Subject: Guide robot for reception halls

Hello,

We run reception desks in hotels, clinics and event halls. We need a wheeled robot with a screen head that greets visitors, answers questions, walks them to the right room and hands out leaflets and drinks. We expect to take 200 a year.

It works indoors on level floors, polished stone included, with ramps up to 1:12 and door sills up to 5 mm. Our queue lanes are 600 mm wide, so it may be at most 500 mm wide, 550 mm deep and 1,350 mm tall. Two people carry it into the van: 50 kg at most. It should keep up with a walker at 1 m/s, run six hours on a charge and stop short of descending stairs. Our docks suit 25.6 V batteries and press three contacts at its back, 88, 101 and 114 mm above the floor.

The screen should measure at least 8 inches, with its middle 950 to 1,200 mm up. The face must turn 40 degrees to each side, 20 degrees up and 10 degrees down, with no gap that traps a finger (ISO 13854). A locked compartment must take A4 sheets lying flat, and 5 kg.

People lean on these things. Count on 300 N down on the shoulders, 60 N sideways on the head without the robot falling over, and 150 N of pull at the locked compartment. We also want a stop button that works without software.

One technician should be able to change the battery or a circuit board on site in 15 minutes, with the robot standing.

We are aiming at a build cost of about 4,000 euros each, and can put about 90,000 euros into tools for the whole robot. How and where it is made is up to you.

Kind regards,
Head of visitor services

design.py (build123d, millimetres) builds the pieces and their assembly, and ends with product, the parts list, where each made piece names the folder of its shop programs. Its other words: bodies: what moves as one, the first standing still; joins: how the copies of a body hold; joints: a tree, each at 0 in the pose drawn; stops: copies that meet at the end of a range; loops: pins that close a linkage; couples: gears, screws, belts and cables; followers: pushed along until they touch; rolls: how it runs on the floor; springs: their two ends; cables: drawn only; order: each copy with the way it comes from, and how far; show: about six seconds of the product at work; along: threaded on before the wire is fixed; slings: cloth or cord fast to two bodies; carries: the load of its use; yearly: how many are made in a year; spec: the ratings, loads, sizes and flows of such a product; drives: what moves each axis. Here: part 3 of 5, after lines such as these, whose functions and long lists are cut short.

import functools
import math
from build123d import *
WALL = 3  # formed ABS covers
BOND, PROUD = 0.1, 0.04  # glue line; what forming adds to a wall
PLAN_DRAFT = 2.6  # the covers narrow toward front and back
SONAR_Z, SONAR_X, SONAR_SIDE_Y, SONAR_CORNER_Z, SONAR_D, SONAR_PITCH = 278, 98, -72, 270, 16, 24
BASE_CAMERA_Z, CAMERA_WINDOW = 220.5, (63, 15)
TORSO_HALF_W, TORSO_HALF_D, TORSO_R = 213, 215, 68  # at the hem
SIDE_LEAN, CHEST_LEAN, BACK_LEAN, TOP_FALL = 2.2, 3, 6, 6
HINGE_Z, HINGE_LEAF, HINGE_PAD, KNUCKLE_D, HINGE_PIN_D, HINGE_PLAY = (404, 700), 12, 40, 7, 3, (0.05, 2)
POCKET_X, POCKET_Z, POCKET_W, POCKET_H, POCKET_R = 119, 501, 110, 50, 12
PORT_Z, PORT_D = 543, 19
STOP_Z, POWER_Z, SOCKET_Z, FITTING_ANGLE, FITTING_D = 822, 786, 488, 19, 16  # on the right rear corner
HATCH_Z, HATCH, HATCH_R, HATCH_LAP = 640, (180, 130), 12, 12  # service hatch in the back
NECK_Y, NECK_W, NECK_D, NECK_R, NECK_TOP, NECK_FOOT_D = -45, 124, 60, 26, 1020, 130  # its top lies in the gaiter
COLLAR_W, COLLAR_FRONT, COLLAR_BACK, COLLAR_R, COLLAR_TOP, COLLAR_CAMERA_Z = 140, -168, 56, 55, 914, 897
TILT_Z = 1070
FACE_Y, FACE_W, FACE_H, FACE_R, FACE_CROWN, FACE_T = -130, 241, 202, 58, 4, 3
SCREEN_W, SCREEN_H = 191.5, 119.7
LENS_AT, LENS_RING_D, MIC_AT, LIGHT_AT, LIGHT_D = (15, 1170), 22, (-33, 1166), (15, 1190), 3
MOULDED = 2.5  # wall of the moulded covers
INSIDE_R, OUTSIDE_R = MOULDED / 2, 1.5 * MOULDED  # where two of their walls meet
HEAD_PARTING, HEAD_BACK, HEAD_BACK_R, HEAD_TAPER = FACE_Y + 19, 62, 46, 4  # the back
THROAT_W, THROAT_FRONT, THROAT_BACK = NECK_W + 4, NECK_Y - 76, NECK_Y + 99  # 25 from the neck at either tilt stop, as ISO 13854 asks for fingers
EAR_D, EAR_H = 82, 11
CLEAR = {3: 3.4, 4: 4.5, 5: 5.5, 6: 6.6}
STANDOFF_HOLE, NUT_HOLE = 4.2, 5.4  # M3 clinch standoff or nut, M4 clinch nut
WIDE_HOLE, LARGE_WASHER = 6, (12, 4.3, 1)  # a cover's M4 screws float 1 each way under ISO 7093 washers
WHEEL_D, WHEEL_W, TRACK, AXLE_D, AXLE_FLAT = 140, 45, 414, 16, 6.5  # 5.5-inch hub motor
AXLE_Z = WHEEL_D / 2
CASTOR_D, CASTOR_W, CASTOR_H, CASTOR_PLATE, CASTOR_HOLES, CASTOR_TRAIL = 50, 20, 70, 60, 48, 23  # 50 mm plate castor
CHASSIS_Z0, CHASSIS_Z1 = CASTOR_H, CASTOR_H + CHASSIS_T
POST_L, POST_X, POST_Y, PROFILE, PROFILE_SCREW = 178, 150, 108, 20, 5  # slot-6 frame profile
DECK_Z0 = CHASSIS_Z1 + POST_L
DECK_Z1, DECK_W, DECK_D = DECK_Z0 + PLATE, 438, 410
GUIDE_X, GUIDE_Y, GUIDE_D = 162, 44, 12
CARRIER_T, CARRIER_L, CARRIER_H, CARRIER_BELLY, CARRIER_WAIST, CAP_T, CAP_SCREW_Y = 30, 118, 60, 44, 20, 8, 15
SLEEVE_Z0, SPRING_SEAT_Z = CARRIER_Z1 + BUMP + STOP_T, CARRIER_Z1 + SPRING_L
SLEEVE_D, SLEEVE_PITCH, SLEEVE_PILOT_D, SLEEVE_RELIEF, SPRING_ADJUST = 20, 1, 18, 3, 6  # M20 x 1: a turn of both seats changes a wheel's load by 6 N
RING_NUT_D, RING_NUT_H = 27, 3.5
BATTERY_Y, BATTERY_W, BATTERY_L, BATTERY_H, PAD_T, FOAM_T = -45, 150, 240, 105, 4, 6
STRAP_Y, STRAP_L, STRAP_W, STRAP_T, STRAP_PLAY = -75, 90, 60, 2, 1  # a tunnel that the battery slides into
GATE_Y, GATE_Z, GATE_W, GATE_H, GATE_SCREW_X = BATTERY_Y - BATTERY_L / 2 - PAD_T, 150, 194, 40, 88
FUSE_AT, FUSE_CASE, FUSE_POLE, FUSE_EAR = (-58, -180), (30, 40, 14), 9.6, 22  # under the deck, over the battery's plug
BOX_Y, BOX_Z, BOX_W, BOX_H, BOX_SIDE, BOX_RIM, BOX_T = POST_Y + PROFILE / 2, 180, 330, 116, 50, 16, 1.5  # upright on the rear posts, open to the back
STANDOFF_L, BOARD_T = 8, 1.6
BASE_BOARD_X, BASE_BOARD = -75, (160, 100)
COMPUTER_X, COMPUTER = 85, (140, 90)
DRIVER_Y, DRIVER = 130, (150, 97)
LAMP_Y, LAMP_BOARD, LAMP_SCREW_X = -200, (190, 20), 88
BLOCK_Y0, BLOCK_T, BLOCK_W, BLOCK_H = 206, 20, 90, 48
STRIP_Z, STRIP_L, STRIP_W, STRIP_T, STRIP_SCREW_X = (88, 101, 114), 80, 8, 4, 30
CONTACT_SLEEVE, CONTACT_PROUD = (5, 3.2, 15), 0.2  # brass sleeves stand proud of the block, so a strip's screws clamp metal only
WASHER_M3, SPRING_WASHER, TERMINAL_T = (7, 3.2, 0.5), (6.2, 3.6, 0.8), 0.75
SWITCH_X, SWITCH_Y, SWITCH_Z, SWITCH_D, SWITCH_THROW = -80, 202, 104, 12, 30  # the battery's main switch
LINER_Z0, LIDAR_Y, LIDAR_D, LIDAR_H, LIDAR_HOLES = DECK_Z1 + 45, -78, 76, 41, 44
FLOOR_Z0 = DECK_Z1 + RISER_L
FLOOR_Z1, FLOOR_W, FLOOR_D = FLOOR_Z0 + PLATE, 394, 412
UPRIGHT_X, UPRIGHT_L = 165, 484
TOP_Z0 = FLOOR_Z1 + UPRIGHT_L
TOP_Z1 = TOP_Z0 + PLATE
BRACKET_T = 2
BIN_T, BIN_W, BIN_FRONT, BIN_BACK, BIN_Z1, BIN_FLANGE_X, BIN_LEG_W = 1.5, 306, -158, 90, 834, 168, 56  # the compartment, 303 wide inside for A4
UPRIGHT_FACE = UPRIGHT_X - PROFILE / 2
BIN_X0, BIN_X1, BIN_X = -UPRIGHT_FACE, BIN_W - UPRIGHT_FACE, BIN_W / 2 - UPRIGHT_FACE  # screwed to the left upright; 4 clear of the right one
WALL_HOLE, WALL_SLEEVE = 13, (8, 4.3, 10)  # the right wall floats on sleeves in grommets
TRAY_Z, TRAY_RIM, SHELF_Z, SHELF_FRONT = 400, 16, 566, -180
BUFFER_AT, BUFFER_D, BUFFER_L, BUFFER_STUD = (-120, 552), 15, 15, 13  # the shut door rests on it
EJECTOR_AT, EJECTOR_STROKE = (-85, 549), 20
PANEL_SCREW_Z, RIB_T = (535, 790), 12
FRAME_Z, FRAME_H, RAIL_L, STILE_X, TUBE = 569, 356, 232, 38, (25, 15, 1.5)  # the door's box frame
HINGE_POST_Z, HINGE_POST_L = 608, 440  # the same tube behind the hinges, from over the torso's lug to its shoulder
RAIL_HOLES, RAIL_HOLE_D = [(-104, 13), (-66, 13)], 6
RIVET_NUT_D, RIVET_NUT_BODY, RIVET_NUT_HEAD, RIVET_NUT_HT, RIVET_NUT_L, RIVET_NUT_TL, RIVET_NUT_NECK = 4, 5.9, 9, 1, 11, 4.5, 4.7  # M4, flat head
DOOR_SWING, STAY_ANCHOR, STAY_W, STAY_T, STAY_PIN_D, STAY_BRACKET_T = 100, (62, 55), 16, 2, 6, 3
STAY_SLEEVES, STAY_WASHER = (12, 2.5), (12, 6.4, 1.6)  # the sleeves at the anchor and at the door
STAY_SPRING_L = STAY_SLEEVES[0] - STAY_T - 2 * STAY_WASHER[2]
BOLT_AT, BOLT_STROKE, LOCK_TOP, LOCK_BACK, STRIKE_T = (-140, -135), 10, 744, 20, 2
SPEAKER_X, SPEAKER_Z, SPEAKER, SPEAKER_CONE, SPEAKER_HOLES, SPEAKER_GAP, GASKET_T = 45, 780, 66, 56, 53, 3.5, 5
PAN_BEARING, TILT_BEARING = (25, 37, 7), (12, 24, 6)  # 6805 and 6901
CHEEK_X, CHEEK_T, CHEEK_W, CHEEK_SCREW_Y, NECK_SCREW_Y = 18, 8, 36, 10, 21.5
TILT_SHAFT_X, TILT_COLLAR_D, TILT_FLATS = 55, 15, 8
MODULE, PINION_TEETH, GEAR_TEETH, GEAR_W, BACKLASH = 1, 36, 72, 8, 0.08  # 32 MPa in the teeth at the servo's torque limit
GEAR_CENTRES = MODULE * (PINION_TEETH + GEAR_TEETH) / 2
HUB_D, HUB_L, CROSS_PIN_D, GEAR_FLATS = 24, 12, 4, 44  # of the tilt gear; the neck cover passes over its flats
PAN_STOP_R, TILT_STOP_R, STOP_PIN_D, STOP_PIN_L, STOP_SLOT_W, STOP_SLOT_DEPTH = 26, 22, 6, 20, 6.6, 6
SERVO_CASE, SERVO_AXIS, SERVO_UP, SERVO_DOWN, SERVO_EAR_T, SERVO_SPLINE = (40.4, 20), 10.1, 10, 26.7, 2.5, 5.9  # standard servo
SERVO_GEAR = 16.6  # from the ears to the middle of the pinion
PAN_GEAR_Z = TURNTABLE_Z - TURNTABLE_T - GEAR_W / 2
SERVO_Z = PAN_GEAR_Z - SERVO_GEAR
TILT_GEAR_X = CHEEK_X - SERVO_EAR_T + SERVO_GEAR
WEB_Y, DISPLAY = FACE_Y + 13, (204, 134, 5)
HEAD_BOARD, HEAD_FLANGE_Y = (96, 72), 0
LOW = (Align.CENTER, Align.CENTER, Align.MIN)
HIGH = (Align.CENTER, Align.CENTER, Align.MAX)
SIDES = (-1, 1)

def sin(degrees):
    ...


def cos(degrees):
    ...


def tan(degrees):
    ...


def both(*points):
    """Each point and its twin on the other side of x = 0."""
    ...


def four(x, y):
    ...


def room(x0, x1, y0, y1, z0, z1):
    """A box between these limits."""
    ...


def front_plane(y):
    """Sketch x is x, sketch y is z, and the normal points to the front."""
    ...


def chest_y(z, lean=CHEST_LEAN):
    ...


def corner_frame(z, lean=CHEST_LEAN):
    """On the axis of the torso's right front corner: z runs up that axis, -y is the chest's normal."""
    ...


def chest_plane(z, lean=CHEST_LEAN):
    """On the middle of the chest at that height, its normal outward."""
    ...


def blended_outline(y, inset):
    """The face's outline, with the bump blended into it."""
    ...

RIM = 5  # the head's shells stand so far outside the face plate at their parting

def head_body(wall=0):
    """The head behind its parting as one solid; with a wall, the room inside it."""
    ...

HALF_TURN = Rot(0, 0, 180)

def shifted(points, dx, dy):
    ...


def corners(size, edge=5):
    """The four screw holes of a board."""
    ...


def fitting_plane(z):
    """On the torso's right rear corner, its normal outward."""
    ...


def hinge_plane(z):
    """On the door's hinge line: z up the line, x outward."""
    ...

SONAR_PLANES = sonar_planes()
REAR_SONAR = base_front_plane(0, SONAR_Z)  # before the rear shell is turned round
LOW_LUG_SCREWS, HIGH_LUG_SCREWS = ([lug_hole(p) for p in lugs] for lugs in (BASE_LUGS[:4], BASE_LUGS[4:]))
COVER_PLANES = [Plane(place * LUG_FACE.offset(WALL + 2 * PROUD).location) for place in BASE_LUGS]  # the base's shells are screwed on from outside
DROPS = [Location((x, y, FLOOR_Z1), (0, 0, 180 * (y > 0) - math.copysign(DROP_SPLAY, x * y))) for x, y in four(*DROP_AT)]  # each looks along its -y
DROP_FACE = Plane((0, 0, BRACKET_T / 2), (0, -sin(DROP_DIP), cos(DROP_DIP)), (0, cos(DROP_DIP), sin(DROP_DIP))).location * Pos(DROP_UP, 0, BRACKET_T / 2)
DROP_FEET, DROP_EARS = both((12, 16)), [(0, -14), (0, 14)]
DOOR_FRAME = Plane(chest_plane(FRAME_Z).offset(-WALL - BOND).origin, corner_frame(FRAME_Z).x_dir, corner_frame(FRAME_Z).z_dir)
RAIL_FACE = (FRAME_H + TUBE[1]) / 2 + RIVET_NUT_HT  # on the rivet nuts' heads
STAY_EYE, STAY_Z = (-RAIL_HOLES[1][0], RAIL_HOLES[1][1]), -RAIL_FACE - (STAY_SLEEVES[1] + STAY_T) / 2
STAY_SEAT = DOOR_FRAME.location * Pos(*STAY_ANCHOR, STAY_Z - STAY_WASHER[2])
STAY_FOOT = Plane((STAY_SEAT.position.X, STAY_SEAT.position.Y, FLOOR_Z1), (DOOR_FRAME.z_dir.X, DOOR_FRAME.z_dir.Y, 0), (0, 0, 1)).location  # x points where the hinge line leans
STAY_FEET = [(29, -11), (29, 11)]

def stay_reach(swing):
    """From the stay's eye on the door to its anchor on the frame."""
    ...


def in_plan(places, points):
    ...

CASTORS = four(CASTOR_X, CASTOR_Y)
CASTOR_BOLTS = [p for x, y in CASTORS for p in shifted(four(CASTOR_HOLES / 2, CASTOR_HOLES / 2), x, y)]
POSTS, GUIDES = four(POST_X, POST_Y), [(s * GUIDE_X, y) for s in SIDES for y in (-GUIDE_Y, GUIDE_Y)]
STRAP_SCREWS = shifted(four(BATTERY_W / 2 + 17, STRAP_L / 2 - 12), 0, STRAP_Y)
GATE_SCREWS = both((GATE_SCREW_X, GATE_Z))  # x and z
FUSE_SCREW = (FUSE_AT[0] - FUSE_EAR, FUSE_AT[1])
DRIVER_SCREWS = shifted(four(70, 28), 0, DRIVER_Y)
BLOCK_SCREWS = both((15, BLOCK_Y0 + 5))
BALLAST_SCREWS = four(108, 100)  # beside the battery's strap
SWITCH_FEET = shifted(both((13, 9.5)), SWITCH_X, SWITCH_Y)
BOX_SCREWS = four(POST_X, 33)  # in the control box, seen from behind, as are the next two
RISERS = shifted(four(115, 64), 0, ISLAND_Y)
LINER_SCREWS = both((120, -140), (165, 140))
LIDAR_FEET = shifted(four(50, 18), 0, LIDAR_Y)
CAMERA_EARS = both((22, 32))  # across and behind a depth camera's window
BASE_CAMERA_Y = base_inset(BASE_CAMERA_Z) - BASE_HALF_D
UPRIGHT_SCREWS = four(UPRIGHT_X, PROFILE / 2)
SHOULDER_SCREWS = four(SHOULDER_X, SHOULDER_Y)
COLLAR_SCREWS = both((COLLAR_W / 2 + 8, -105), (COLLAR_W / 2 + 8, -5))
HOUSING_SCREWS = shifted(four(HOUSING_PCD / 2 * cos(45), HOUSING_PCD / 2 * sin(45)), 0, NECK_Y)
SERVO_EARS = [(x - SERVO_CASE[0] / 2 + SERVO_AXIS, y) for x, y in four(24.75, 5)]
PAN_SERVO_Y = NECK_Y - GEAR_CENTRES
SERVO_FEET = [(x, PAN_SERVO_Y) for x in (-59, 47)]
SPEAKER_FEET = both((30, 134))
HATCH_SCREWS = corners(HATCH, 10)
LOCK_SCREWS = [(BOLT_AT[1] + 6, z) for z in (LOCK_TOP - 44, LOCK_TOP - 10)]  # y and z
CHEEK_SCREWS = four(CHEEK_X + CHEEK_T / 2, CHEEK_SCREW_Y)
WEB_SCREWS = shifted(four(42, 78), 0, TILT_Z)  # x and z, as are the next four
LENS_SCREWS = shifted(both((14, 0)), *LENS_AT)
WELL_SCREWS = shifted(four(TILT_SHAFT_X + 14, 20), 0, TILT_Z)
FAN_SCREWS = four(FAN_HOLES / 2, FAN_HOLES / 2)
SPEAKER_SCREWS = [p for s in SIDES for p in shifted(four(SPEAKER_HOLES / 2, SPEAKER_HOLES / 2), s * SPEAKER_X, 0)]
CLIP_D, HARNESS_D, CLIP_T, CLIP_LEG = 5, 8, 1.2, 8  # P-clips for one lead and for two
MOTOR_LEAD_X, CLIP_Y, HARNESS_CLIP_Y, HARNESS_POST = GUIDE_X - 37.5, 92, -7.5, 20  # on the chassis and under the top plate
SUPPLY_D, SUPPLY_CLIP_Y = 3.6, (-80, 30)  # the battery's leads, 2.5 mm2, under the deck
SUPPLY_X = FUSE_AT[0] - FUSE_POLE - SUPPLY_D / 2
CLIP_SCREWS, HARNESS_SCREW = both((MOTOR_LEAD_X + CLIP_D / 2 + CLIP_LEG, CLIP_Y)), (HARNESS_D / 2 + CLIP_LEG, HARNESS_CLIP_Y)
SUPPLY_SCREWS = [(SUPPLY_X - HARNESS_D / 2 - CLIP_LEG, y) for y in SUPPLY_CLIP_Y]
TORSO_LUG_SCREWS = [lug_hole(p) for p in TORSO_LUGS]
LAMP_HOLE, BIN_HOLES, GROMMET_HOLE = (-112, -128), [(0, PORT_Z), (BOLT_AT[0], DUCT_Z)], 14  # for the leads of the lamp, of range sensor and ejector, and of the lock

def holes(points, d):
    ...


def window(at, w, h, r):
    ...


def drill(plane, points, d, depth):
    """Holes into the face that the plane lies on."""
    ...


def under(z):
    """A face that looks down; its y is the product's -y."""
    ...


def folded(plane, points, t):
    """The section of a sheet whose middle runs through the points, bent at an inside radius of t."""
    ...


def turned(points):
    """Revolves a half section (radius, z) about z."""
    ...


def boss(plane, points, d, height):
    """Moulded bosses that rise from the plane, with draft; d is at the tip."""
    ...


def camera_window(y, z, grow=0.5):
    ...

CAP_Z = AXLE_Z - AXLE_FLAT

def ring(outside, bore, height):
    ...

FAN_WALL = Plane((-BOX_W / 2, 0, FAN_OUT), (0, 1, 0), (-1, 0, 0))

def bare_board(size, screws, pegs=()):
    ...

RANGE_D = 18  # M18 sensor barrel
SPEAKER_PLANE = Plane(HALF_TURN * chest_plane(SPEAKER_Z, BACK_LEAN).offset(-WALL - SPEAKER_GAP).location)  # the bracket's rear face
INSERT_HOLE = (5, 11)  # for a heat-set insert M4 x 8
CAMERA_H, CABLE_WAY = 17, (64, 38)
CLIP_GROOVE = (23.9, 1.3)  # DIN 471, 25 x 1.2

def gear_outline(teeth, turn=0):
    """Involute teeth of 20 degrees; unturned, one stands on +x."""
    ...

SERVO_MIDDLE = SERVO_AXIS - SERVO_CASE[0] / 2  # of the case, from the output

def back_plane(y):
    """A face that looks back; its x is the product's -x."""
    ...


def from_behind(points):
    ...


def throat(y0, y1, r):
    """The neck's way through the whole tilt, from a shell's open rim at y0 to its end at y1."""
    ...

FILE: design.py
WELL_D, WELL_WALL, WELL_FLOOR, WELL_L = 10, 2, HEAD_FLANGE_Y + MOULDED, HEAD_BACK - HEAD_FLANGE_Y + 5


def head_back_outside():
    """With the four screw wells."""
    with BuildPart() as solid:
        add(head_body())
        with Locations(*[back_plane(WELL_FLOOR).location * Pos(*p) for p in WELL_SCREWS]):
            Cone(WELL_D / 2, WELL_D / 2 + WELL_L * tan(1), WELL_L, align=LOW, mode=Mode.SUBTRACT)
        fillet(solid.edges(Select.LAST).group_by(Axis.Y)[0], WELL_WALL / 2)
    return solid.part


EAR_PLANE = Plane((FACE_W / 2 + RIM - (NECK_Y - HEAD_PARTING) * tan(HEAD_TAPER) + BOND, NECK_Y, TILT_Z), (0, 0, 1), (cos(HEAD_TAPER), sin(HEAD_TAPER), 0))
EAR_PLANES = [Plane(Vector(-EAR_PLANE.origin.X, NECK_Y, TILT_Z), (0, 0, 1), (-cos(HEAD_TAPER), sin(HEAD_TAPER), 0)), EAR_PLANE]
EAR_PEG = 5


def head_back_moulding():
    with BuildPart() as hollow:
        add(head_body(MOULDED))
        with Locations(*[back_plane(HEAD_FLANGE_Y).location * Pos(*p) for p in WELL_SCREWS]):
            Cone(WELL_D / 2 + WELL_WALL, WELL_D / 2 + WELL_WALL + WELL_L * tan(1), WELL_L, align=LOW, mode=Mode.SUBTRACT)
        fillet(hollow.edges(Select.NEW), INSIDE_R)  # the wells' roots
    with BuildPart() as shell:
        add(head_back_outside())
        add(hollow.part, mode=Mode.SUBTRACT)
        drill(back_plane(WELL_FLOOR), WELL_SCREWS, CLEAR[4], MOULDED)
        extrude(throat(HEAD_PARTING - 5, THROAT_BACK, NECK_R - 6), amount=48, dir=(0, 0, 1), mode=Mode.SUBTRACT)
    return shell.part


def make_head_back():
    with BuildPart() as shell:
        add(head_back_moulding())
        for plane in EAR_PLANES:
            drill(plane.offset(1), [(0, 0)], EAR_PEG + 0.2, MOULDED + 3)
    return shell.part


def ear_dome(wall=0):
    rim, land = EAR_D / 2, 2
    r = (rim ** 2 + (EAR_H - land) ** 2) / (2 * (EAR_H - land))
    with BuildPart() as dome:
        Cone(rim - wall, rim - wall - EAR_H * tan(1.5), EAR_H, align=LOW)
        with Locations((0, 0, EAR_H - r)):
            Sphere(r - wall, mode=Mode.INTERSECT)
    return dome.part


def make_ear():
    with BuildPart() as ear:
        add(ear_dome())
        add(ear_dome(1.8), mode=Mode.SUBTRACT)
        boss(under(EAR_H - 1), [(0, 0)], EAR_PEG - 0.1, EAR_H + 2)  # locating peg
        with Locations((0, 0, -3)):
            Cone(1.6, 1.4, EAR_H + 1.2, align=LOW, mode=Mode.SUBTRACT)
    return ear.part


def make_face_plate():
    with BuildPart() as plate:
        extrude(blended_outline(FACE_Y, 0), amount=FACE_T, dir=(0, 1, 0))
        with BuildSketch(front_plane(FACE_Y)):
            with Locations((0, TILT_Z)):
                RectangleRounded(SCREEN_W + 0.6, SCREEN_H + 0.6, 0.5)
            with Locations(LENS_AT):
                Circle(LENS_RING_D / 2 - 1.5)
            with Locations(MIC_AT):
                Circle(2.5)
            with Locations(LIGHT_AT):  # for the camera's light sensor
                Circle(LIGHT_D / 2)
        extrude(amount=-FACE_T, mode=Mode.SUBTRACT)
    return plate.part


LENS_WINDOW_D, LENS_WINDOW_T = 16, 1


def lens_ring_section():
    r, seat = LENS_RING_D / 2 - 1.6, LENS_WINDOW_D / 2 + 0.1
    return [(seat - 0.9, -FACE_T + 0.2), (r - 0.3, -FACE_T + 0.2), (r, -FACE_T + 0.5), (r, 0), (LENS_RING_D / 2, 0), (LENS_RING_D / 2, 0.4), (LENS_RING_D / 2 - 0.4, 0.8), (seat, 0.8), (seat, -0.4), (seat - 0.9, -0.4)]


def make_lens_ring():
    with BuildPart() as bezel:
        turned(lens_ring_section())
    return bezel.part


def make_lens_window():
    with BuildPart() as pane:
        Cylinder(LENS_WINDOW_D / 2, LENS_WINDOW_T, align=LOW)
    return pane.part


DISPLAY_LEAD_Z = TILT_Z + 55


def make_head_bracket():
    t = BRACKET_T
    x = TILT_SHAFT_X + t / 2
    right = [(x, WEB_Y + t / 2), (x, HEAD_FLANGE_Y - t / 2), (x + 21, HEAD_FLANGE_Y - t / 2)]
    with BuildPart() as bracket:
        extrude(folded(Plane.XY.offset(TILT_Z), [(-a, b) for a, b in right[::-1]] + right, t), amount=30, both=True)
        with BuildSketch(front_plane(WEB_Y)):
            with Locations((0, TILT_Z)):
                RectangleRounded(2 * (x - 1.5 * t - 1), 170, 6)
        extrude(amount=-t)
        with BuildSketch(Plane.YZ):  # the slots that take the tilt shaft's flats
            with Locations((NECK_Y + 50 - TILT_BEARING[0] / 2, TILT_Z)):
                RectangleRounded(100, TILT_FLATS + 0.15, 1)
            with Locations((NECK_Y + 65, TILT_Z)):
                RectangleRounded(100, 16, 4)
        extrude(amount=100, both=True, mode=Mode.SUBTRACT)
        drill(front_plane(WEB_Y), WEB_SCREWS, CLEAR[3], t)
        drill(front_plane(WEB_Y), shifted(corners(HEAD_BOARD), 0, TILT_Z), STANDOFF_HOLE, t)
        drill(back_plane(HEAD_FLANGE_Y), WELL_SCREWS, NUT_HOLE, t)
        drill(front_plane(WEB_Y), [(0, DISPLAY_LEAD_Z)], 24, t)  # for the display's lead
    return bracket.part


def make_display_pad():
    """Foam between the display and the head bracket, before it is squeezed to 5."""
    with BuildPart() as pad:
        with BuildSketch():
            RectangleRounded(70, 50, 4)
        extrude(amount=7)
    return pad.part


# ---------------------------------------------------------------- bought units
def slab(w, d, z0, z1, r, at=(0, 0), mode=Mode.ADD):
    with BuildSketch(Plane.XY.offset(z0)) as plan:
        with Locations(at):
            RectangleRounded(w, d, r)
    extrude(plan.sketch, amount=z1 - z0, mode=mode)

def rod(d, z0, z1, at=(0, 0), mode=Mode.ADD):
    with Locations((*at, z0)):
        Cylinder(d / 2, z1 - z0, align=LOW, mode=mode)


def hexagon(flats, z0, z1, mode=Mode.ADD):
    with BuildSketch(Plane.XY.offset(z0)) as plan:
        RegularPolygon(flats / 2, 6, major_radius=False)
    extrude(plan.sketch, amount=z1 - z0, mode=mode)


AXLE_END = GUIDE_X - CARRIER_T / 2 - TRACK / 2 - 2


def make_hub_stator():
    """Axle and wound core; the wheel's axis is z, the axle's flat looks to +x."""
    seat = GUIDE_X + CARRIER_T / 2 - TRACK / 2
    with BuildPart() as stator:
        turned([(3.5, AXLE_END), (AXLE_D / 2, AXLE_END), (AXLE_D / 2, seat), (10, seat), (10, seat + 4), (8.5, seat + 4), (8.5, -4), (30, -4), (30, -14), (47, -14),
                (47, 14), (30, 14), (30, 4), (8.5, 4), (8.5, 17), (0, 17), (0, -10), (3.5, -10)])
        add(room(AXLE_FLAT, 12, -10, 10, AXLE_END, seat), mode=Mode.SUBTRACT)
    return stator.part


def make_hub_rotor():
    w = WHEEL_W / 2
    with BuildPart() as rotor:
        turned([(8.55, -w - 3), (18, -w - 3), (21, -w), (56, -w), (56, w), (21, w), (18, w - 1), (0, w - 1), (0, 17.2), (8.55, 17.2), (8.55, 8), (20, 8), (20, w - 4),
                (47.6, w - 4), (47.6, 4 - w), (20, 4 - w), (20, -8), (8.55, -8)])
        with Locations(Plane.XY.offset(w)), PolarLocations(51.5, 6):
            Cylinder(3, 1.5, align=HIGH, mode=Mode.SUBTRACT)
    return rotor.part


def make_tyre():
    with BuildPart() as tyre:
        Cylinder(WHEEL_D / 2, WHEEL_W)
        fillet(tyre.edges().filter_by(GeomType.CIRCLE), 9)
        Hole(56)
        for z in (-8, 6):
            add(Pos(0, 0, z) * ring(WHEEL_D + 2, WHEEL_D - 4, 2), mode=Mode.SUBTRACT)
    return tyre.part


def make_castor_plate():
    with BuildPart() as plate:
        slab(CASTOR_PLATE, CASTOR_PLATE, -2, 0, 5)
        with GridLocations(CASTOR_HOLES, CASTOR_HOLES, 2, 2):
            Hole(3.1)
        turned([(0, -2), (14.4, -2), (18.4, -5.6), (4, -5.6), (4, -12.2), (5.8, -12.2), (3.6, -14), (0, -14)])  # upper race and king pin
    return plate.part


CASTOR_AXLE = (-CASTOR_TRAIL, 0, CASTOR_D / 2 - CASTOR_H)


def make_castor_fork():
    with BuildPart() as fork:
        with BuildSketch(Plane.YZ):
            with Locations((0, -10 - CASTOR_H)):
                RectangleRounded(29, 2 * CASTOR_H, 5)
                RectangleRounded(25, 2 * CASTOR_H - 4, 3, mode=Mode.SUBTRACT)
        extrude(amount=CASTOR_D, both=True)
        with BuildSketch(Plane.XZ):
            with BuildLine():
                x, _, z = CASTOR_AXLE
                Polyline((x + 5.5, z - 5.5), (20, -18), (20, -10), (-20, -10), (x - 7.8, z))
                ThreePointArc((x - 7.8, z), (x - 3, z - 7.2), (x + 5.5, z - 5.5))
            make_face()
        extrude(amount=CASTOR_D, both=True, mode=Mode.INTERSECT)
        with Locations((0, 0, -10)):
            Cone(20, 18.4, 4.3, align=LOW)
        rod(8.2, -13, 0, mode=Mode.SUBTRACT)
        with Locations(Location(CASTOR_AXLE, (90, 0, 0))):
            Cylinder(3, 35)
        with Locations(*[Location((x, s * 16, z), (90, 0, 0)) for s in SIDES]):
            Cylinder(5, 3)
    return fork.part


def make_castor_wheel():
    with BuildPart() as wheel:
        with Locations(Location(CASTOR_AXLE, (90, 0, 0))):
            Cylinder(CASTOR_D / 2, CASTOR_W)
        fillet(wheel.edges().filter_by(GeomType.CIRCLE), 3.2)
        with Locations(*[Location(Vector(CASTOR_AXLE) + (0, s * CASTOR_W / 2, 0), (90, 0, 0)) for s in SIDES]):
            Cylinder(16.5, 10, mode=Mode.SUBTRACT)
        with Locations(Location(CASTOR_AXLE, (90, 0, 0))):
            Cylinder(7.4, 24.6)
            Cylinder(3.1, 30, mode=Mode.SUBTRACT)
    return wheel.part


BATTERY_PLUGS, BATTERY_PLUG_Z = {"power": (-52, -95), "data": (52, -95)}, BATTERY_H + 10  # XT60 and RS485


def make_battery():
    with BuildPart() as pack:
        Box(BATTERY_W, BATTERY_L, BATTERY_H, align=LOW)
        fillet(pack.edges(), 5)
        for at in BATTERY_PLUGS.values():
            slab(18, 14, BATTERY_H, BATTERY_PLUG_Z, 2, at)
    return pack.part


DRIVER_PLUGS, DRIVER_PLUG_Z = {"power": (-40, 36), "bus": (-8, 36)}, 36
MOTOR_PLUG = (DRIVER[0] / 2 - 8, 14, 14)  # one at each end


def make_motor_controller():
    with BuildPart() as unit:
        slab(*DRIVER, 0, 3, 4)
        drill(Plane.XY.offset(3), shifted(DRIVER_SCREWS, 0, -DRIVER_Y), CLEAR[4], 3)
        slab(DRIVER[0] - 24, DRIVER[1], 3, 27, 3)
        with Locations((0, -14, 27)), GridLocations(8, 0, 15, 1):
            Box(2, 62, 6, align=LOW)
        for at in DRIVER_PLUGS.values():
            slab(20, 14, 27, DRIVER_PLUG_Z, 1, at)
        x, y, z = MOTOR_PLUG
        slab(2 * x, 18, z - 5, z + 5, 1, (0, y))
    return unit.part


SWITCH_CASE, SWITCH_POLE, SWITCH_PIVOT = (30, 18, 22), 8, (0, 0, 5)


def make_switch_body():
    """Its bush stands out of a sheet whose face is z = 0."""
    with BuildPart() as body:
        slab(*SWITCH_CASE[:2], -BRACKET_T - SWITCH_CASE[2], -BRACKET_T, 2)
        rod(SWITCH_D, -BRACKET_T, 8)
        rod(7.1, 1, 8, mode=Mode.SUBTRACT)
    return body.part


def make_switch_lever():
    """About its pivot."""
    with BuildPart() as lever:
        Sphere(3.5)
        Cone(1.8, 2.8, 19, align=LOW)
    return lever.part


COMPUTER_PLUGS = {"power": (56, 14), "link": (56, -14), "camera": (-30, 38), "lidar": (0, 38), "torso": (30, 38)}
HEAD_PLUGS = {"camera": (-27, 27), "display": (-9, 27), "harness": (9, 27), "microphones": (27, 27)}
SOCKET_H = 10


def computer(size, plugs, sink, height):
    with BuildPart() as board:
        add(bare_board(size, corners(size)))
        slab(*sink, BOARD_T, BOARD_T + 3, 1)
        with Locations((0, 0, BOARD_T + 3)), GridLocations(5, 0, int(sink[0] / 5), 1):
            Box(1.5, sink[1] - 2, height - 3, align=LOW)
        for at in plugs.values():
            slab(14, 9, BOARD_T, SOCKET_H, 1, at)
    return board.part


def make_navigation_computer():
    return computer(COMPUTER, COMPUTER_PLUGS, (70, 60), 24)


def make_interface_computer():
    return computer(HEAD_BOARD, HEAD_PLUGS, (40, 32), 9)


def make_fan():
    with BuildPart() as fan:
        slab(40, 40, 0, 10, 3)
        rod(38, 0, 10, mode=Mode.SUBTRACT)
        drill(Plane.XY.offset(10), FAN_SCREWS, CLEAR[3], 10)
        rod(20, 0, 9)
        with Locations((0, 0, 0.75)), PolarLocations(14.5, 4, 45):
            Box(11, 2, 1.5)
        with Locations((0, 0, 5.5)):
            for turn in PolarLocations(13.5, 7).local_locations:
                with Locations(turn):
                    Box(9, 8, 0.8, rotation=(40, 0, 0))
    return fan.part


def make_lidar():
    with BuildPart() as lidar:
        r = LIDAR_D / 2
        turned([(0, 0), (r, 0), (r, 17), (r - 3, 19), (r - 3, 20), (r - 2, 20), (r - 4, LIDAR_H - 3), (r - 7, LIDAR_H), (0, LIDAR_H)])
        drill(under(0), four(LIDAR_HOLES / 2, LIDAR_HOLES / 2), 3, 7)
        slab(12, 6, -5, 0, 1)  # socket
    return lidar.part


CAMERA_PLUG = (0, 26, 0)


def make_depth_camera():
    """It looks to -y; the origin is the middle of its window."""
    with BuildPart() as camera:
        extrude(camera_window(-0.5, 0, 0), amount=-9)
        add(room(-34, 34, 8, 26, -CAMERA_H / 2, CAMERA_H / 2))
        for x, y in CAMERA_EARS:
            slab(10, 14, CAMERA_H / 2 - 3.5, CAMERA_H / 2, 3, (x, y - 2))
        drill(Plane.XY.offset(CAMERA_H / 2), CAMERA_EARS, CLEAR[3], 4)
        drill(front_plane(-0.5), [(x, 0) for x in (-20, 0, 10, 20)], 5.5, 0.6)
    return camera.part


SONAR_BACK = -18


def make_sonar():
    """Two transducers in rubber sleeves on one housing; z = 0 is the cover's outside."""
    with BuildPart() as sonar:
        slab(SONAR_PITCH + 20, 19, SONAR_BACK, -WALL - 1.2, 4)
        for at in both((SONAR_PITCH / 2, 0)):
            rod(SONAR_D - BOND, -WALL - 1.2, 0.6, at)
            rod(SONAR_D - 4, 0.2, 0.6, at, Mode.SUBTRACT)
    return sonar.part


def make_drop_sensor():
    with BuildPart() as sensor:
        slab(13, 36, 0, 2, 3)
        slab(13, 19, 2, 18, 2)
        rod(10, -4, 0)
        drill(Plane.XY.offset(2), DROP_EARS, CLEAR[3], 2)
    return sensor.part


def make_speaker():
    """Its frame lies on z = 0, the magnet behind."""
    with BuildPart() as speaker:
        slab(SPEAKER, SPEAKER, -2, 0, 8)
        drill(Plane.XY, four(SPEAKER_HOLES / 2, SPEAKER_HOLES / 2), CLEAR[4], 2)
        turned([(0, -2), (30, -2), (18, -17), (22.5, -17), (22.5, -30), (20, -33), (0, -33)])
        with BuildSketch(Plane.XZ) as cone:
            Polygon((0, 0), (SPEAKER_CONE / 2, 0), (8, -11), (0, -8), align=None)
        revolve(axis=Axis.Z, mode=Mode.SUBTRACT)
    return speaker.part


def make_panel_nut(d):
    with BuildPart() as nut:
        rod(d + 4, 0, 1)
        hexagon(d + 3, 1, 4)
        Hole(d / 2)
    return nut.part


def make_stop_body():
    with BuildPart() as body:
        turned([(0, -16), (FITTING_D / 2, -16), (FITTING_D / 2, 0), (16, 0), (16, 4), (14, 6), (5.1, 6), (5.1, -8), (0, -8)])  # with its yellow collar
        slab(10.5, 10.5, -28, -16, 1)
    return body.part


def make_stop_head():
    with BuildPart() as head:
        turned([(0, -4), (5, -4), (5, 11), (13, 11), (14, 12), (14, 17), (12, 20), (6, 22), (0, 22.5)])
    return head.part


def make_power_button():
    with BuildPart() as button:
        turned([(0, -26), (7, -26), (7, -15), (FITTING_D / 2, -15), (FITTING_D / 2, 0), (10, 0), (10, 5), (9, 7), (6.5, 7), (6.5, 6), (6, 6), (6, 9), (0, 9)])
    return button.part


def make_charge_socket():
    with BuildPart() as socket:
        turned([(0, -18), (5, -18), (5, -12), (FITTING_D / 2, -12), (FITTING_D / 2, 0), (9.5, 0), (9.5, 2), (8, 2), (8, 8), (6.5, 8), (6.5, -2), (0, -2)])
        for turn in (0, 120, 240):
            rod(1.6, -2, 5, (3.3 * cos(turn), 3.3 * sin(turn)))
    return socket.part


def make_range_sensor():
    with BuildPart() as sensor:
        turned([(0, -28), (RANGE_D / 2, -28), (RANGE_D / 2, 0), (11.5, 0), (11.5, 3), (9, 3), (9, 19.5), (0, 19.5)])
    return sensor.part


EJECTOR_L, PLUNGER_D = 50, 8
EJECTOR_TIP = SHELF_FRONT - chest_y(EJECTOR_AT[1]) - (WALL + PROUD) / cos(CHEST_LEAN)  # pushed in by the shut door


def make_ejector_body():
    with BuildPart() as body:
        r, bore = FITTING_D / 2, PLUNGER_D / 2 + 0.05
        turned([(0, -EJECTOR_L), (r - 1, -EJECTOR_L), (r - 1, -15), (r, -15), (r, 0), (r + 2, 0), (r + 2, 3), (bore, 3), (bore, -32), (0, -32)])
    return body.part


def make_ejector_plunger():
    with BuildPart() as plunger:
        rod(PLUNGER_D, -28, EJECTOR_TIP - PLUNGER_D / 2)
        with Locations((0, 0, EJECTOR_TIP - PLUNGER_D / 2)):
            Sphere(PLUNGER_D / 2)
    return plunger.part


RING_D = 25


def make_release_ring():
    with BuildPart() as pull:
        Torus(RING_D / 2 - 1, 1)
    return pull.part


LOCK_X = BIN_X0 + BIN_T - BOLT_AT[0]  # its back, from the bolt


def make_lock_body():
    """The bolt leaves its top at the origin."""
    with BuildPart() as lock:
        add(room(LOCK_X, 13.5, -15, LOCK_BACK, -54, 0))
        fillet(lock.edges().filter_by(Axis.X), 2)
        add(room(-5.1, 5.1, -5.1, 5.1, -24, 0), mode=Mode.SUBTRACT)
        drill(Plane((LOCK_X, 0, 0), (0, 1, 0), (-1, 0, 0)), [(y - BOLT_AT[1], LOCK_TOP - z) for y, z in LOCK_SCREWS], 4, 7)
    return lock.part


def make_lock_bolt():
    with BuildPart() as bolt:
        with BuildSketch(Plane.YZ):  # the slope lets the door be pushed shut
            Polygon((-5, -13), (5, -13), (5, BOLT_STROKE + 0.5), (3.5, BOLT_STROKE + 0.5), (-5, 1.5), align=None)
        extrude(amount=5, both=True)
    return bolt.part


SPLINE_Z = (SERVO_UP + 1.6, SERVO_UP + 5.4)
SERVO_LEAD = (SERVO_AXIS, 0, 4 - SERVO_DOWN)


def make_servo_case():
    """The ears' underside lies on z = 0, the output on the z axis."""
    middle = (SERVO_MIDDLE, 0)
    with BuildPart() as case:
        slab(*SERVO_CASE, -SERVO_DOWN, SERVO_UP, 1, middle)
        slab(54.5 + 2, SERVO_CASE[1], 0, SERVO_EAR_T, 1.6, middle)
        drill(Plane.XY.offset(SERVO_EAR_T), SERVO_EARS, 4.4, SERVO_EAR_T)
        rod(13, SERVO_UP, SPLINE_Z[0])
        rod(10, SERVO_UP, SPLINE_Z[0], (-8, 0))
        rod(SERVO_SPLINE + 0.1, SPLINE_Z[0] - 6, SPLINE_Z[0], mode=Mode.SUBTRACT)
    return case.part


def spline(grow):
    """The servo's 25-tooth spline."""
    with BuildSketch() as teeth:
        Polygon(*[((r := SERVO_SPLINE / 2 + grow - 0.3 * (k % 2)) * cos(7.2 * k), r * sin(7.2 * k)) for k in range(50)], align=None)
    return teeth.sketch


def make_servo_output():
    with BuildPart() as output:
        rod(SERVO_SPLINE, SPLINE_Z[0] - 5.9, SPLINE_Z[0])
        extrude(Pos(0, 0, SPLINE_Z[0]) * spline(0), amount=SPLINE_Z[1] - SPLINE_Z[0])
        drill(Plane.XY.offset(SPLINE_Z[1]), [(0, 0)], 3, 6)
    return output.part


PINION_W = GEAR_W + 1


def make_servo_pinion():
    """Its middle lies on z = 0, a gap on +x."""
    with BuildPart() as pinion:
        extrude(gear_outline(PINION_TEETH, 180 / PINION_TEETH), amount=PINION_W / 2, both=True)
        extrude(Pos(0, 0, -PINION_W / 2) * spline(0.02), amount=SPLINE_Z[1] - SERVO_GEAR + PINION_W / 2, mode=Mode.SUBTRACT)
        drill(Plane.XY.offset(PINION_W / 2), [(0, 0)], CLEAR[3], PINION_W)
        drill(Plane.XY.offset(PINION_W / 2), [(0, 0)], 7, 3.7)
    return pinion.part


def make_display():
    """Touch glass and panel; it looks along +z from the back of the face plate."""
    with BuildPart() as display:
        slab(*DISPLAY[:2], -DISPLAY[2], -BOND, 1)
        slab(SCREEN_W, SCREEN_H, -BOND, FACE_T, 0.5)
    return display.part


def make_face_camera():
    with BuildPart() as camera:
        slab(36, 36, -BOARD_T, 0, 2, (0, 6))
        rod(LIGHT_D, 0, 11, (0, LIGHT_AT[1] - LENS_AT[1]))  # light sensor
        drill(Plane.XY, shifted(LENS_SCREWS, -LENS_AT[0], -LENS_AT[1]), 3.2, BOARD_T)
        slab(16, 16, 0, 5, 1)
        turned([(0, 5), (6, 5), (6, 11), (6.9, 11), (6.9, 15.5), (3.5, 15.5), (3, 14.5), (0, 14.5)])  # M12 lens
    return camera.part


def make_microphones():
    with BuildPart() as board:
        slab(26, 14, -BOARD_T, 0, 2)
        drill(Plane.XY, both((9, 0)), 3.2, BOARD_T)
        rod(5, 0, 9, (-3, 0))
    return board.part


def make_grommet(t, hole=GROMMET_HOLE):
    """For a sheet that reaches from z = 0 down to -t; its cone is pushed through the hole."""
    r = hole / 2
    with BuildPart() as grommet:
        turned([(r - 2.5, 2), (r + 1.4, 2), (r + 2, 1.4), (r + 2, 0), (r, 0), (r, -t), (r + 0.6, -t), (r + 0.6, -t - 0.8), (r - 0.5, -t - 3), (r - 2.5, -t - 3)])
    return grommet.part


def make_cable_clip(d):
    """The cable runs along y, the legs lie on z = 0."""
    r, reach = d / 2 + CLIP_T, d / 2 + CLIP_LEG
    with BuildPart() as clip:
        with BuildSketch(Plane.XZ):
            Rectangle(reach + 5, 2 * CLIP_T, align=Align.MIN)
            with Locations((0, r)):
                Circle(r)
                Circle(r - CLIP_T, mode=Mode.SUBTRACT)
        extrude(amount=5, both=True)
        drill(Plane.XY.offset(2 * CLIP_T), [(reach, 0)], CLEAR[4], 2 * CLIP_T)
    return clip.part


def make_fuse_holder():
    """It lies on z = 0; its cap looks to -y, its leads leave to +y."""
    width, length, height = FUSE_CASE
    with BuildPart() as holder:
        slab(width, length, 0, height, 3)
        add(room(-width, width, -6, -5, height - 1, height), mode=Mode.SUBTRACT)
        slab(20, 14, 0, BRACKET_T, 4, (FUSE_EAR - 3, 0))
        drill(Plane.XY.offset(BRACKET_T), [(FUSE_EAR, 0)], CLEAR[4], BRACKET_T)
    return holder.part


TERMINAL_BARREL, TERMINAL_L = 3.3, 15


def make_ring_terminal():
    """Its ring lies on z = 0, and the wire leaves along +x."""
    with BuildPart() as terminal:
        with BuildSketch():
            Circle(5.7 / 2)
            with Locations((2.4, 0)):
                Rectangle(4.8, 2.8)
            Circle(3.2 / 2, mode=Mode.SUBTRACT)
        extrude(amount=TERMINAL_T)
        with BuildSketch(Plane.YZ.offset(4.2)):
            with Locations((0, TERMINAL_BARREL / 2)):
                Circle(TERMINAL_BARREL / 2)
                Circle(TERMINAL_BARREL / 2 - TERMINAL_T, mode=Mode.SUBTRACT)
        extrude(amount=4.8)
    return terminal.part


def make_terminal_sleeve():
    with BuildPart() as sleeve:
        with BuildSketch(Plane.YZ.offset(5)):
            with Locations((0, TERMINAL_BARREL / 2)):
                Circle(4.3 / 2)
                Circle(TERMINAL_BARREL / 2 + 0.03, mode=Mode.SUBTRACT)
        extrude(amount=TERMINAL_L - 5)
    return sleeve.part


def make_spring_washer():
    """DIN 127 B, pressed flat."""
    outside, _, height = SPRING_WASHER
    with BuildPart() as washer:
        add(ring(*SPRING_WASHER))
        with Locations(Location((outside / 2, 0, height / 2), (30, 0, 0))):
            Box(outside / 2, 0.25, 4 * height, mode=Mode.SUBTRACT)
    return washer.part


def make_ring_nut():
    with BuildPart() as nut:
        rod(RING_NUT_D, 0, RING_NUT_H)
        chamfer(nut.edges().filter_by(GeomType.CIRCLE), 0.3)
        Hole(SLEEVE_D / 2)
        with PolarLocations(RING_NUT_D / 2, 4):
            Box(3, 3, RING_NUT_H, align=LOW, mode=Mode.SUBTRACT)
    return nut.part


def make_button_screw(d, length):
    """ISO 7380."""
    head, height, key = {3: (5.7, 1.65, 2), 4: (7.6, 2.2, 2.5), 5: (9.5, 2.75, 3), 6: (10.5, 3.3, 4)}[d]
    with BuildPart() as screw:
        with BuildSketch(Plane.XZ):
            with BuildLine():
                Polyline((0.2 * head + 0.2, height), (0, height), (0, -length), (0.39 * d, -length), (d / 2, 0.12 * d - length), (d / 2, 0), (head / 2, 0), (head / 2, 0.15 * height))
                RadiusArc((head / 2, 0.15 * height), (0.2 * head + 0.2, height), -0.6 * head)
            make_face()
        revolve(axis=Axis.Z)
        hexagon(key, 0.4 * height, height, Mode.SUBTRACT)
    return screw.part


def make_cap_screw(d, length):
    """ISO 4762."""
    head, key = {3: (5.5, 2.5), 4: (7, 3), 6: (10, 5)}[d]
    with BuildPart() as screw:
        turned([(0, -length), (0.39 * d, -length), (d / 2, 0.12 * d - length), (d / 2, 0), (head / 2, 0), (head / 2, 0.9 * d), (head / 2 - 0.1 * d, d), (0, d)])
        hexagon(key, 0.45 * d, d, Mode.SUBTRACT)
    return screw.part


def make_nut():
    """ISO 4032 M4."""
    with BuildPart() as nut:
        hexagon(7, 0, 3.2)
        Hole(4 / 2)
    return nut.part


def make_lock_nut(d):
    """ISO 10511."""
    flats, metal, height = {3: (5.5, 2.4, 4), 6: (10, 5.2, 7)}[d]
    with BuildPart() as nut:
        hexagon(flats, 0, metal)
        with Locations((0, 0, metal)):
            Cone(0.47 * flats, 0.4 * flats, height - metal, align=LOW)
        Hole(d / 2)
    return nut.part


def make_clinch_nut(d):
    """Its shank sinks into the sheet."""
    body, height, shank = {3: (6.3, 1.5, STANDOFF_HOLE), 4: (7.9, 2, NUT_HOLE)}[d]
    with BuildPart() as nut:
        rod(body, 0, height)
        rod(shank, -0.9, 0)
        Hole(d / 2)
    return nut.part


def make_buffer_stud():
    with BuildPart() as stud:
        rod(4, 0, BUFFER_STUD)
        chamfer(stud.edges().group_by(Axis.Z)[-1], 0.4)
        rod(BUFFER_D - 2, -1.5, 0)
    return stud.part


def make_door_buffer():
    with BuildPart() as buffer:
        Cone(12.6 / 2, BUFFER_D / 2, BUFFER_L, align=HIGH)
        fillet(buffer.edges().group_by(Axis.Z)[0], 0.9)
        rod(BUFFER_D - 2, -1.5, 0, mode=Mode.SUBTRACT)
    return buffer.part


def make_tapping_screw():
    with BuildPart() as screw:
        turned([(0, -9.5), (0.3, -9.5), (1.45, -7.2), (1.45, 0), (2.75, 0), (2.75, 1.3), (1.8, 2.4), (0, 2.4)])
        with Locations((0, 0, 2.4)):
            for turn in (0, 90):
                Box(3, 0.7, 1.3, rotation=(0, 0, turn), align=HIGH, mode=Mode.SUBTRACT)
    return screw.part


def make_dowel_pin():
    """ISO 2338."""
    with BuildPart() as pin:
        rod(STOP_PIN_D, 0, STOP_PIN_L)
        chamfer(pin.edges().filter_by(GeomType.CIRCLE), 0.1 * STOP_PIN_D)
    return pin.part


def make_spring_pin():
    """ISO 8752, as fitted."""
    with BuildPart() as pin:
        with Locations((0, 0, -HUB_D / 2)):
            Cylinder(CROSS_PIN_D / 2, HUB_D)
            chamfer(pin.edges().filter_by(GeomType.CIRCLE), 0.75, 0.4)
            Cylinder(CROSS_PIN_D / 2 - 0.8, HUB_D, mode=Mode.SUBTRACT)
        with Locations((0, -CROSS_PIN_D / 2, -HUB_D / 2)):
            Box(0.48, CROSS_PIN_D, HUB_D, mode=Mode.SUBTRACT)
    return pin.part


def make_rivet_nut():
    """Before it is set."""
    shank = RIVET_NUT_L - RIVET_NUT_HT
    with BuildPart() as nut:
        rod(RIVET_NUT_HEAD, 0, RIVET_NUT_HT)
        rod(RIVET_NUT_BODY, -shank, 0)
        chamfer(nut.faces().sort_by(Axis.Z)[0].edges(), 0.4)
        with Locations((0, 0, -shank / 2 - 0.3)), PolarLocations(RIVET_NUT_BODY / 2, 24):  # knurl
            Box(0.3, 0.06 * RIVET_NUT_BODY, shank - 0.6, mode=Mode.SUBTRACT)
        Hole(RIVET_NUT_D / 2)
        rod(RIVET_NUT_NECK, RIVET_NUT_TL - shank, RIVET_NUT_HT, mode=Mode.SUBTRACT)
    return nut.part


SLOT_LIP = 1.8


def make_hammer_nut():
    """M4, turned and tight: its shoulders bear on the lips at z = 0, and the slot runs along x."""
    with BuildPart() as nut:
        with BuildSketch(Plane.YZ):
            Polygon((-5, 0), (-5, -2.1), (-4, -3.1), (4, -3.1), (5, -2.1), (5, 0), (2.9, 0), (2.9, 1.3), (-2.9, 1.3), (-2.9, 0), align=None)
        extrude(amount=2.9, both=True)
        Hole(4 / 2)
    return nut.part


def make_hexagon_standoff(d, length):
    """Male and female; it stands on z = 0."""
    with BuildPart() as standoff:
        hexagon({3: 5.5, 4: 7}[d], 0, length)
        rod(d, -2 * d, 0)
        rod(d, length - min(length - 1, 2.5 * d), length, mode=Mode.SUBTRACT)
    return standoff.part


def make_insert():
    with BuildPart() as insert:
        rod(INSERT_HOLE[0], -8, 0)
        Hole(4 / 2)
    return insert.part


def make_circlip():
    inner = CLIP_GROOVE[0] / 2
    with BuildPart() as clip:
        with BuildSketch():
            with Locations((0, 0.6)):
                Circle(inner + 2.4)
            with Locations(*both((4.1, -inner - 1))):
                RectangleRounded(4, 6, 1)
            Circle(inner, mode=Mode.SUBTRACT)
            window((0, -inner), 4.2, 10, 0.1)
            holes(both((4.1, -inner - 2)), 2)
        extrude(amount=1.2)
    return clip.part


def make_hinge_pin():
    """Grooved under its head, where it grips the upper leaf."""
    r = HINGE_PIN_D / 2
    with BuildPart() as pin:
        turned([(0, -24), (r - 0.4, -24), (r - 0.03, -23.4), (r - 0.03, -10), (r + 0.01, -10), (r + 0.01, 0), (2.6, 0), (2.6, 0.6), (1.5, 1.3), (0, 1.5)])
    return pin.part


def bearing_ring(size, outer):
    bore, outside, width = size
    split_d = bore + 0.317 * (outside - bore)
    return ring(outside, split_d + 0.1, width) if outer else ring(split_d, bore, width)


# ---------------------------------------------------------------- the copies
def on(plane, points):
    """Places on a face, z along its normal: a screw there has its head on that face."""
    frame = plane.location if isinstance(plane, Plane) else plane
    return [frame * Pos(*p) for p in points]


def above(z, points):
    return on(Plane.XY.offset(z), points)


def below(z, points):
    return [Location((x, y, z), (180, 0, 0)) for x, y in points]


def across(v):
    return Vector(-v.X, v.Y, v.Z)


def behind(y, points):
    return on(back_plane(y), from_behind(points))


SIDE_TURNS = [HALF_TURN, Location()]  # left, right
FLIP = Rot(180, 0, 0)
CARRIERS = [turn * Pos(GUIDE_X, 0, AXLE_Z) for turn in SIDE_TURNS]
HUBS = [turn * Location((TRACK / 2, 0, AXLE_Z), (0, 90, 0)) for turn in SIDE_TURNS]
CASTOR_PLACES = [Location((x, y, CHASSIS_Z0), (0, 0, 90)) for x, y in CASTORS]
BLOCK = back_plane(BLOCK_Y0).location * Pos(0, CHASSIS_Z1)
SEATS = [place * Pos(0, 0, z) for place in above(SPRING_SEAT_Z, GUIDES) for z in (0, RING_NUT_H)]  # each spring's seat and its lock nut
GATE = front_plane(GATE_Y).location * Pos(0, GATE_Z)
FUSE = Location((*FUSE_AT, DECK_Z0), (0, 180, 0))
CONTACTS = on(BLOCK * FLIP * Pos(0, 0, CONTACT_PROUD), both(*[(STRIP_SCREW_X, CHASSIS_Z1 - z) for z in STRIP_Z]))  # on the sleeves' inner ends
TERMINALS = [place * Location((0, 0, WASHER_M3[2]), (0, 0, 180)) for place in CONTACTS[1::2]]
CONTACT_SEATS = [place * Pos(0, 0, WASHER_M3[2] + TERMINAL_T * (k % 2)) for k, place in enumerate(CONTACTS)]
WALL_SEATS = {name: on(Plane((x, 0, 0), (0, 0, 1), (-s, 0, 0)), [(z, 0) for z in PANEL_SCREW_Z]) for name, s, x in (("left", -1, BIN_X0 + BIN_T), ("right", 1, UPRIGHT_FACE - WALL_SLEEVE[2]))}
BOX = back_plane(BOX_Y).location * Pos(0, BOX_Z)
BASE_BOARD_PLACE, COMPUTER_PLACE = (BOX * Pos(-x, 0, STANDOFF_L) for x in (BASE_BOARD_X, COMPUTER_X))
FAN = BOX * FAN_WALL.location
SWITCH = back_plane(SWITCH_Y).location * Pos(-SWITCH_X, SWITCH_Z)
LEVER = SWITCH * Location(SWITCH_PIVOT, (-SWITCH_THROW / 2, 0, 0))  # up is on
DROP_SENSORS = [place * DROP_FACE for place in DROPS]
LAMP = Location((0, LAMP_Y, CHASSIS_Z0 - STANDOFF_L), (180, 0, 0))
BASE_CAMERA, COLLAR_CAMERA = Pos(0, BASE_CAMERA_Y, BASE_CAMERA_Z), Pos(0, COLLAR_FRONT, COLLAR_CAMERA_Z)
SONARS = [p.location for p in SONAR_PLANES] + [HALF_TURN * REAR_SONAR.location]
SPEAKERS = on(SPEAKER_PLANE.offset(-BRACKET_T), both((SPEAKER_X, 0)))
STOP, POWER, SOCKET = (fitting_plane(z).offset(PROUD).location for z in (STOP_Z, POWER_Z, SOCKET_Z))
RANGE = front_plane(SHELF_FRONT).location * Pos(0, PORT_Z)
EJECTOR = front_plane(SHELF_FRONT).location * Pos(*EJECTOR_AT)
LOCK = Pos(*BOLT_AT, LOCK_TOP)
TORSO_BOARD_SEAT = back_plane(BIN_BACK - BIN_T).location * Pos(0, HATCH_Z) * HALF_TURN
TORSO_BOARD_PLACE = TORSO_BOARD_SEAT * Pos(0, 0, STANDOFF_L)
RELEASE_RING = front_plane(BIN_BACK + 16).location * Pos(-74, HATCH_Z - 8)
HATCH_SEAT = HALF_TURN * chest_plane(HATCH_Z, BACK_LEAN).offset(-WALL - BOND).location  # between frame and cover
RAILS = [DOOR_FRAME.location * Location((0, TUBE[0] / 2, s * FRAME_H / 2), (0, 90 - s * 90, 0)) for s in SIDES]
STRIKE = DOOR_FRAME.location * Pos(0, 0, RAIL_FACE)
STAY = DOOR_FRAME.location * Location((*STAY_EYE, STAY_Z), (0, 0, math.degrees(math.atan2(stay_reach(0).Y, stay_reach(0).X))))
EYE_SEAT = DOOR_FRAME.location * Pos(*STAY_EYE, -RAIL_FACE) * FLIP  # under the lower rail
STAY_SPRING = STAY_SEAT * Pos(0, 0, STAY_SLEEVES[0] - STAY_SPRING_L)
HINGES = [hinge_plane(z).location for z in HINGE_Z]
LEAVES = [HINGES[0] * Pos(0, 0, -HINGE_LEAF), HINGES[1] * Pos(0, 0, HINGE_PLAY[1]),  # on the torso
          HINGES[0] * Pos(0, 0, HINGE_LEAF + HINGE_PLAY[0]) * FLIP, HINGES[1] * FLIP]  # on the door, caught between those two
HINGE_POST = corner_frame(HINGE_POST_Z).location * Rot(0, 0, 90 - PLAN_DRAFT) * Pos(BOND + TUBE[0] / 2, WALL + BOND + TUBE[1] / 2 - TORSO_R)
BUFFER = behind(chest_y(BUFFER_AT[1]) + WALL + BUFFER_L, [BUFFER_AT])[0]

CLIPS = [Pos(s * MOTOR_LEAD_X, CLIP_Y, CHASSIS_Z1) * turn for s, turn in zip(SIDES, SIDE_TURNS)]
HARNESS_CLIPS = [Location((SUPPLY_X, y, DECK_Z0), (0, 180, 0)) for y in SUPPLY_CLIP_Y] + [Pos(0, HARNESS_CLIP_Y, TOP_Z0 - HARNESS_POST) * FLIP]
PANE = corner_frame(POCKET_Z - 2)
PANES = [Plane(across(PANE.origin), across(PANE.x_dir), -across(PANE.z_dir)).location, PANE.location]  # the left one is upside down
RIB = Plane((UPRIGHT_X + PROFILE / 2, RIB_T / 2, 0), (1, 0, 0), (0, -1, 0)).location
NECK = Pos(0, NECK_Y, TOP_Z1)
PAN_SERVO = Pos(0, PAN_SERVO_Y, SERVO_Z)
TILT = Plane((0, NECK_Y, TILT_Z), (0, 0, 1), (1, 0, 0)).location  # z along the tilt axis, x up
TILT_SERVO = TILT * Pos(-GEAR_CENTRES, 0, CHEEK_X - SERVO_EAR_T)  # its ears lie on the cheek's inner face
TILT_GEAR = TILT * Pos(0, 0, TILT_GEAR_X)
STOP_PINS = [Pos(0, NECK_Y + PAN_STOP_R, PAN_GEAR_Z + GEAR_W / 2 - STOP_PIN_L), TILT * Pos(-TILT_STOP_R, 0, CHEEK_X)]
SERVOS = [PAN_SERVO, TILT_SERVO]
CHEEKS = [TILT * turn * Pos(0, 0, -CHEEK_X) for turn in (Location(), FLIP)]
FACE = front_plane(FACE_Y).location
HEAD_BOARD_PLACE = back_plane(WEB_Y + STANDOFF_L).location * Pos(0, TILT_Z)
SHOULDERS = [Location((x, y, TOP_Z1), (0, 0, 180 * (y > 0))) for x, y in SHOULDER_SCREWS]

FASTENERS = {  # screws in plain metal threads carry a nylon locking patch
    "Screw M6x14": {
        "guide foot": below(CHASSIS_Z0, GUIDES), "guide top": above(DECK_Z1, GUIDES),
        "riser foot": below(DECK_Z0, RISERS), "riser top": above(FLOOR_Z1, RISERS), "ballast": above(CHASSIS_Z1, BALLAST_SCREWS)},
    "Screw M6x20": {"castor": below(CHASSIS_Z0 - 2, CASTOR_BOLTS)},
    "Cap screw M6x20": {name: below(CAP_Z - CAP_T, [(s * GUIDE_X, y) for y in (-CAP_SCREW_Y, CAP_SCREW_Y)]) for name, s in zip(("left", "right"), SIDES)},
    "Screw M5x16": {
        "post foot": below(CHASSIS_Z0, POSTS), "post top": above(DECK_Z1, POSTS),
        "upright foot": below(FLOOR_Z0, UPRIGHT_SCREWS), "upright top": above(TOP_Z1, UPRIGHT_SCREWS)},
    "Screw M4x6": {
        "box": on(BOX * Pos(0, 0, BOX_T), BOX_SCREWS), "clip": above(CHASSIS_Z1 + 2 * CLIP_T, CLIP_SCREWS), "strap": above(CHASSIS_Z1 + STRAP_T, STRAP_SCREWS),
        "switch bracket": above(CHASSIS_Z1 + BRACKET_T, SWITCH_FEET), "low lug": above(CHASSIS_Z1 + BRACKET_T, LOW_LUG_SCREWS), "high lug": above(DECK_Z1 + BRACKET_T, HIGH_LUG_SCREWS),
        "lidar bracket": above(DECK_Z1 + BRACKET_T, LIDAR_FEET), "drop bracket": above(FLOOR_Z1 + BRACKET_T, in_plan(DROPS, DROP_FEET)),
        "supply": below(DECK_Z0 - 2 * CLIP_T, SUPPLY_SCREWS), "fuse": below(DECK_Z0 - BRACKET_T, [FUSE_SCREW]), "servo bracket": below(TOP_Z0 - BRACKET_T, SERVO_FEET),
        "speaker": on(SPEAKER_PLANE.offset(-BRACKET_T - 2).location * FLIP, SPEAKER_SCREWS),
        "lock": on(Plane((BIN_X0, 0, 0), (0, 1, 0), (-1, 0, 0)), [(y, -z) for y, z in LOCK_SCREWS])},
    "Screw M4x8": {
        "controller": above(CHASSIS_Z1 + 3, DRIVER_SCREWS), "torso lug": above(FLOOR_Z1 + BRACKET_T + LARGE_WASHER[2], TORSO_LUG_SCREWS),
        "stay bracket": on(STAY_FOOT * Pos(0, 0, STAY_BRACKET_T), STAY_FEET), "hatch": on(HATCH_SEAT * Pos(0, 0, WALL), HATCH_SCREWS),
        "gate": on(front_plane(GATE_Y - STRAP_T), GATE_SCREWS), "harness": below(TOP_Z0 - HARNESS_POST - 2 * CLIP_T, [HARNESS_SCREW]),
        "collar": above(TOP_Z1 + MOULDED, COLLAR_SCREWS), "head back": behind(WELL_FLOOR, WELL_SCREWS)},
    "Screw M4x10": {
        "liner": above(LINER_Z0 + WALL, LINER_SCREWS), "shoulder": below(TOP_Z0 - LARGE_WASHER[2], SHOULDER_SCREWS), "speaker bracket": above(TOP_Z1, SPEAKER_FEET),
        "tilt shaft": [TILT * turn * Pos(0, 0, TILT_SHAFT_X + BRACKET_T + 0.8) for turn in (FLIP, Location())]},
    "Cover screw": {"base": [plane.offset(LARGE_WASHER[2]).location for plane in COVER_PLANES]},
    "Screw M4x12": {"housing": below(TOP_Z0, HOUSING_SCREWS)},
    "Screw M4x14": {"strike": on(STRIKE * Pos(0, 0, STRIKE_T), RAIL_HOLES), "eye": [EYE_SEAT * Pos(0, 0, STAY_SLEEVES[1] + LARGE_WASHER[2])]},
    "Screw M4x16": {"anchor": [STAY_SEAT * Pos(0, 0, STAY_SLEEVES[0] + LARGE_WASHER[2])], "block": below(CHASSIS_Z0, BLOCK_SCREWS)},
    "Cap screw M4x25": {"cheek": below(PAN_GEAR_Z - GEAR_W / 2, shifted(CHEEK_SCREWS, 0, NECK_Y))},
    **{piece: {name: [place * Pos(0, 0, LARGE_WASHER[2]) for place in WALL_SEATS[name]]} for piece, name in (("Screw M4x30", "left"), ("Screw M4x40", "right"))},
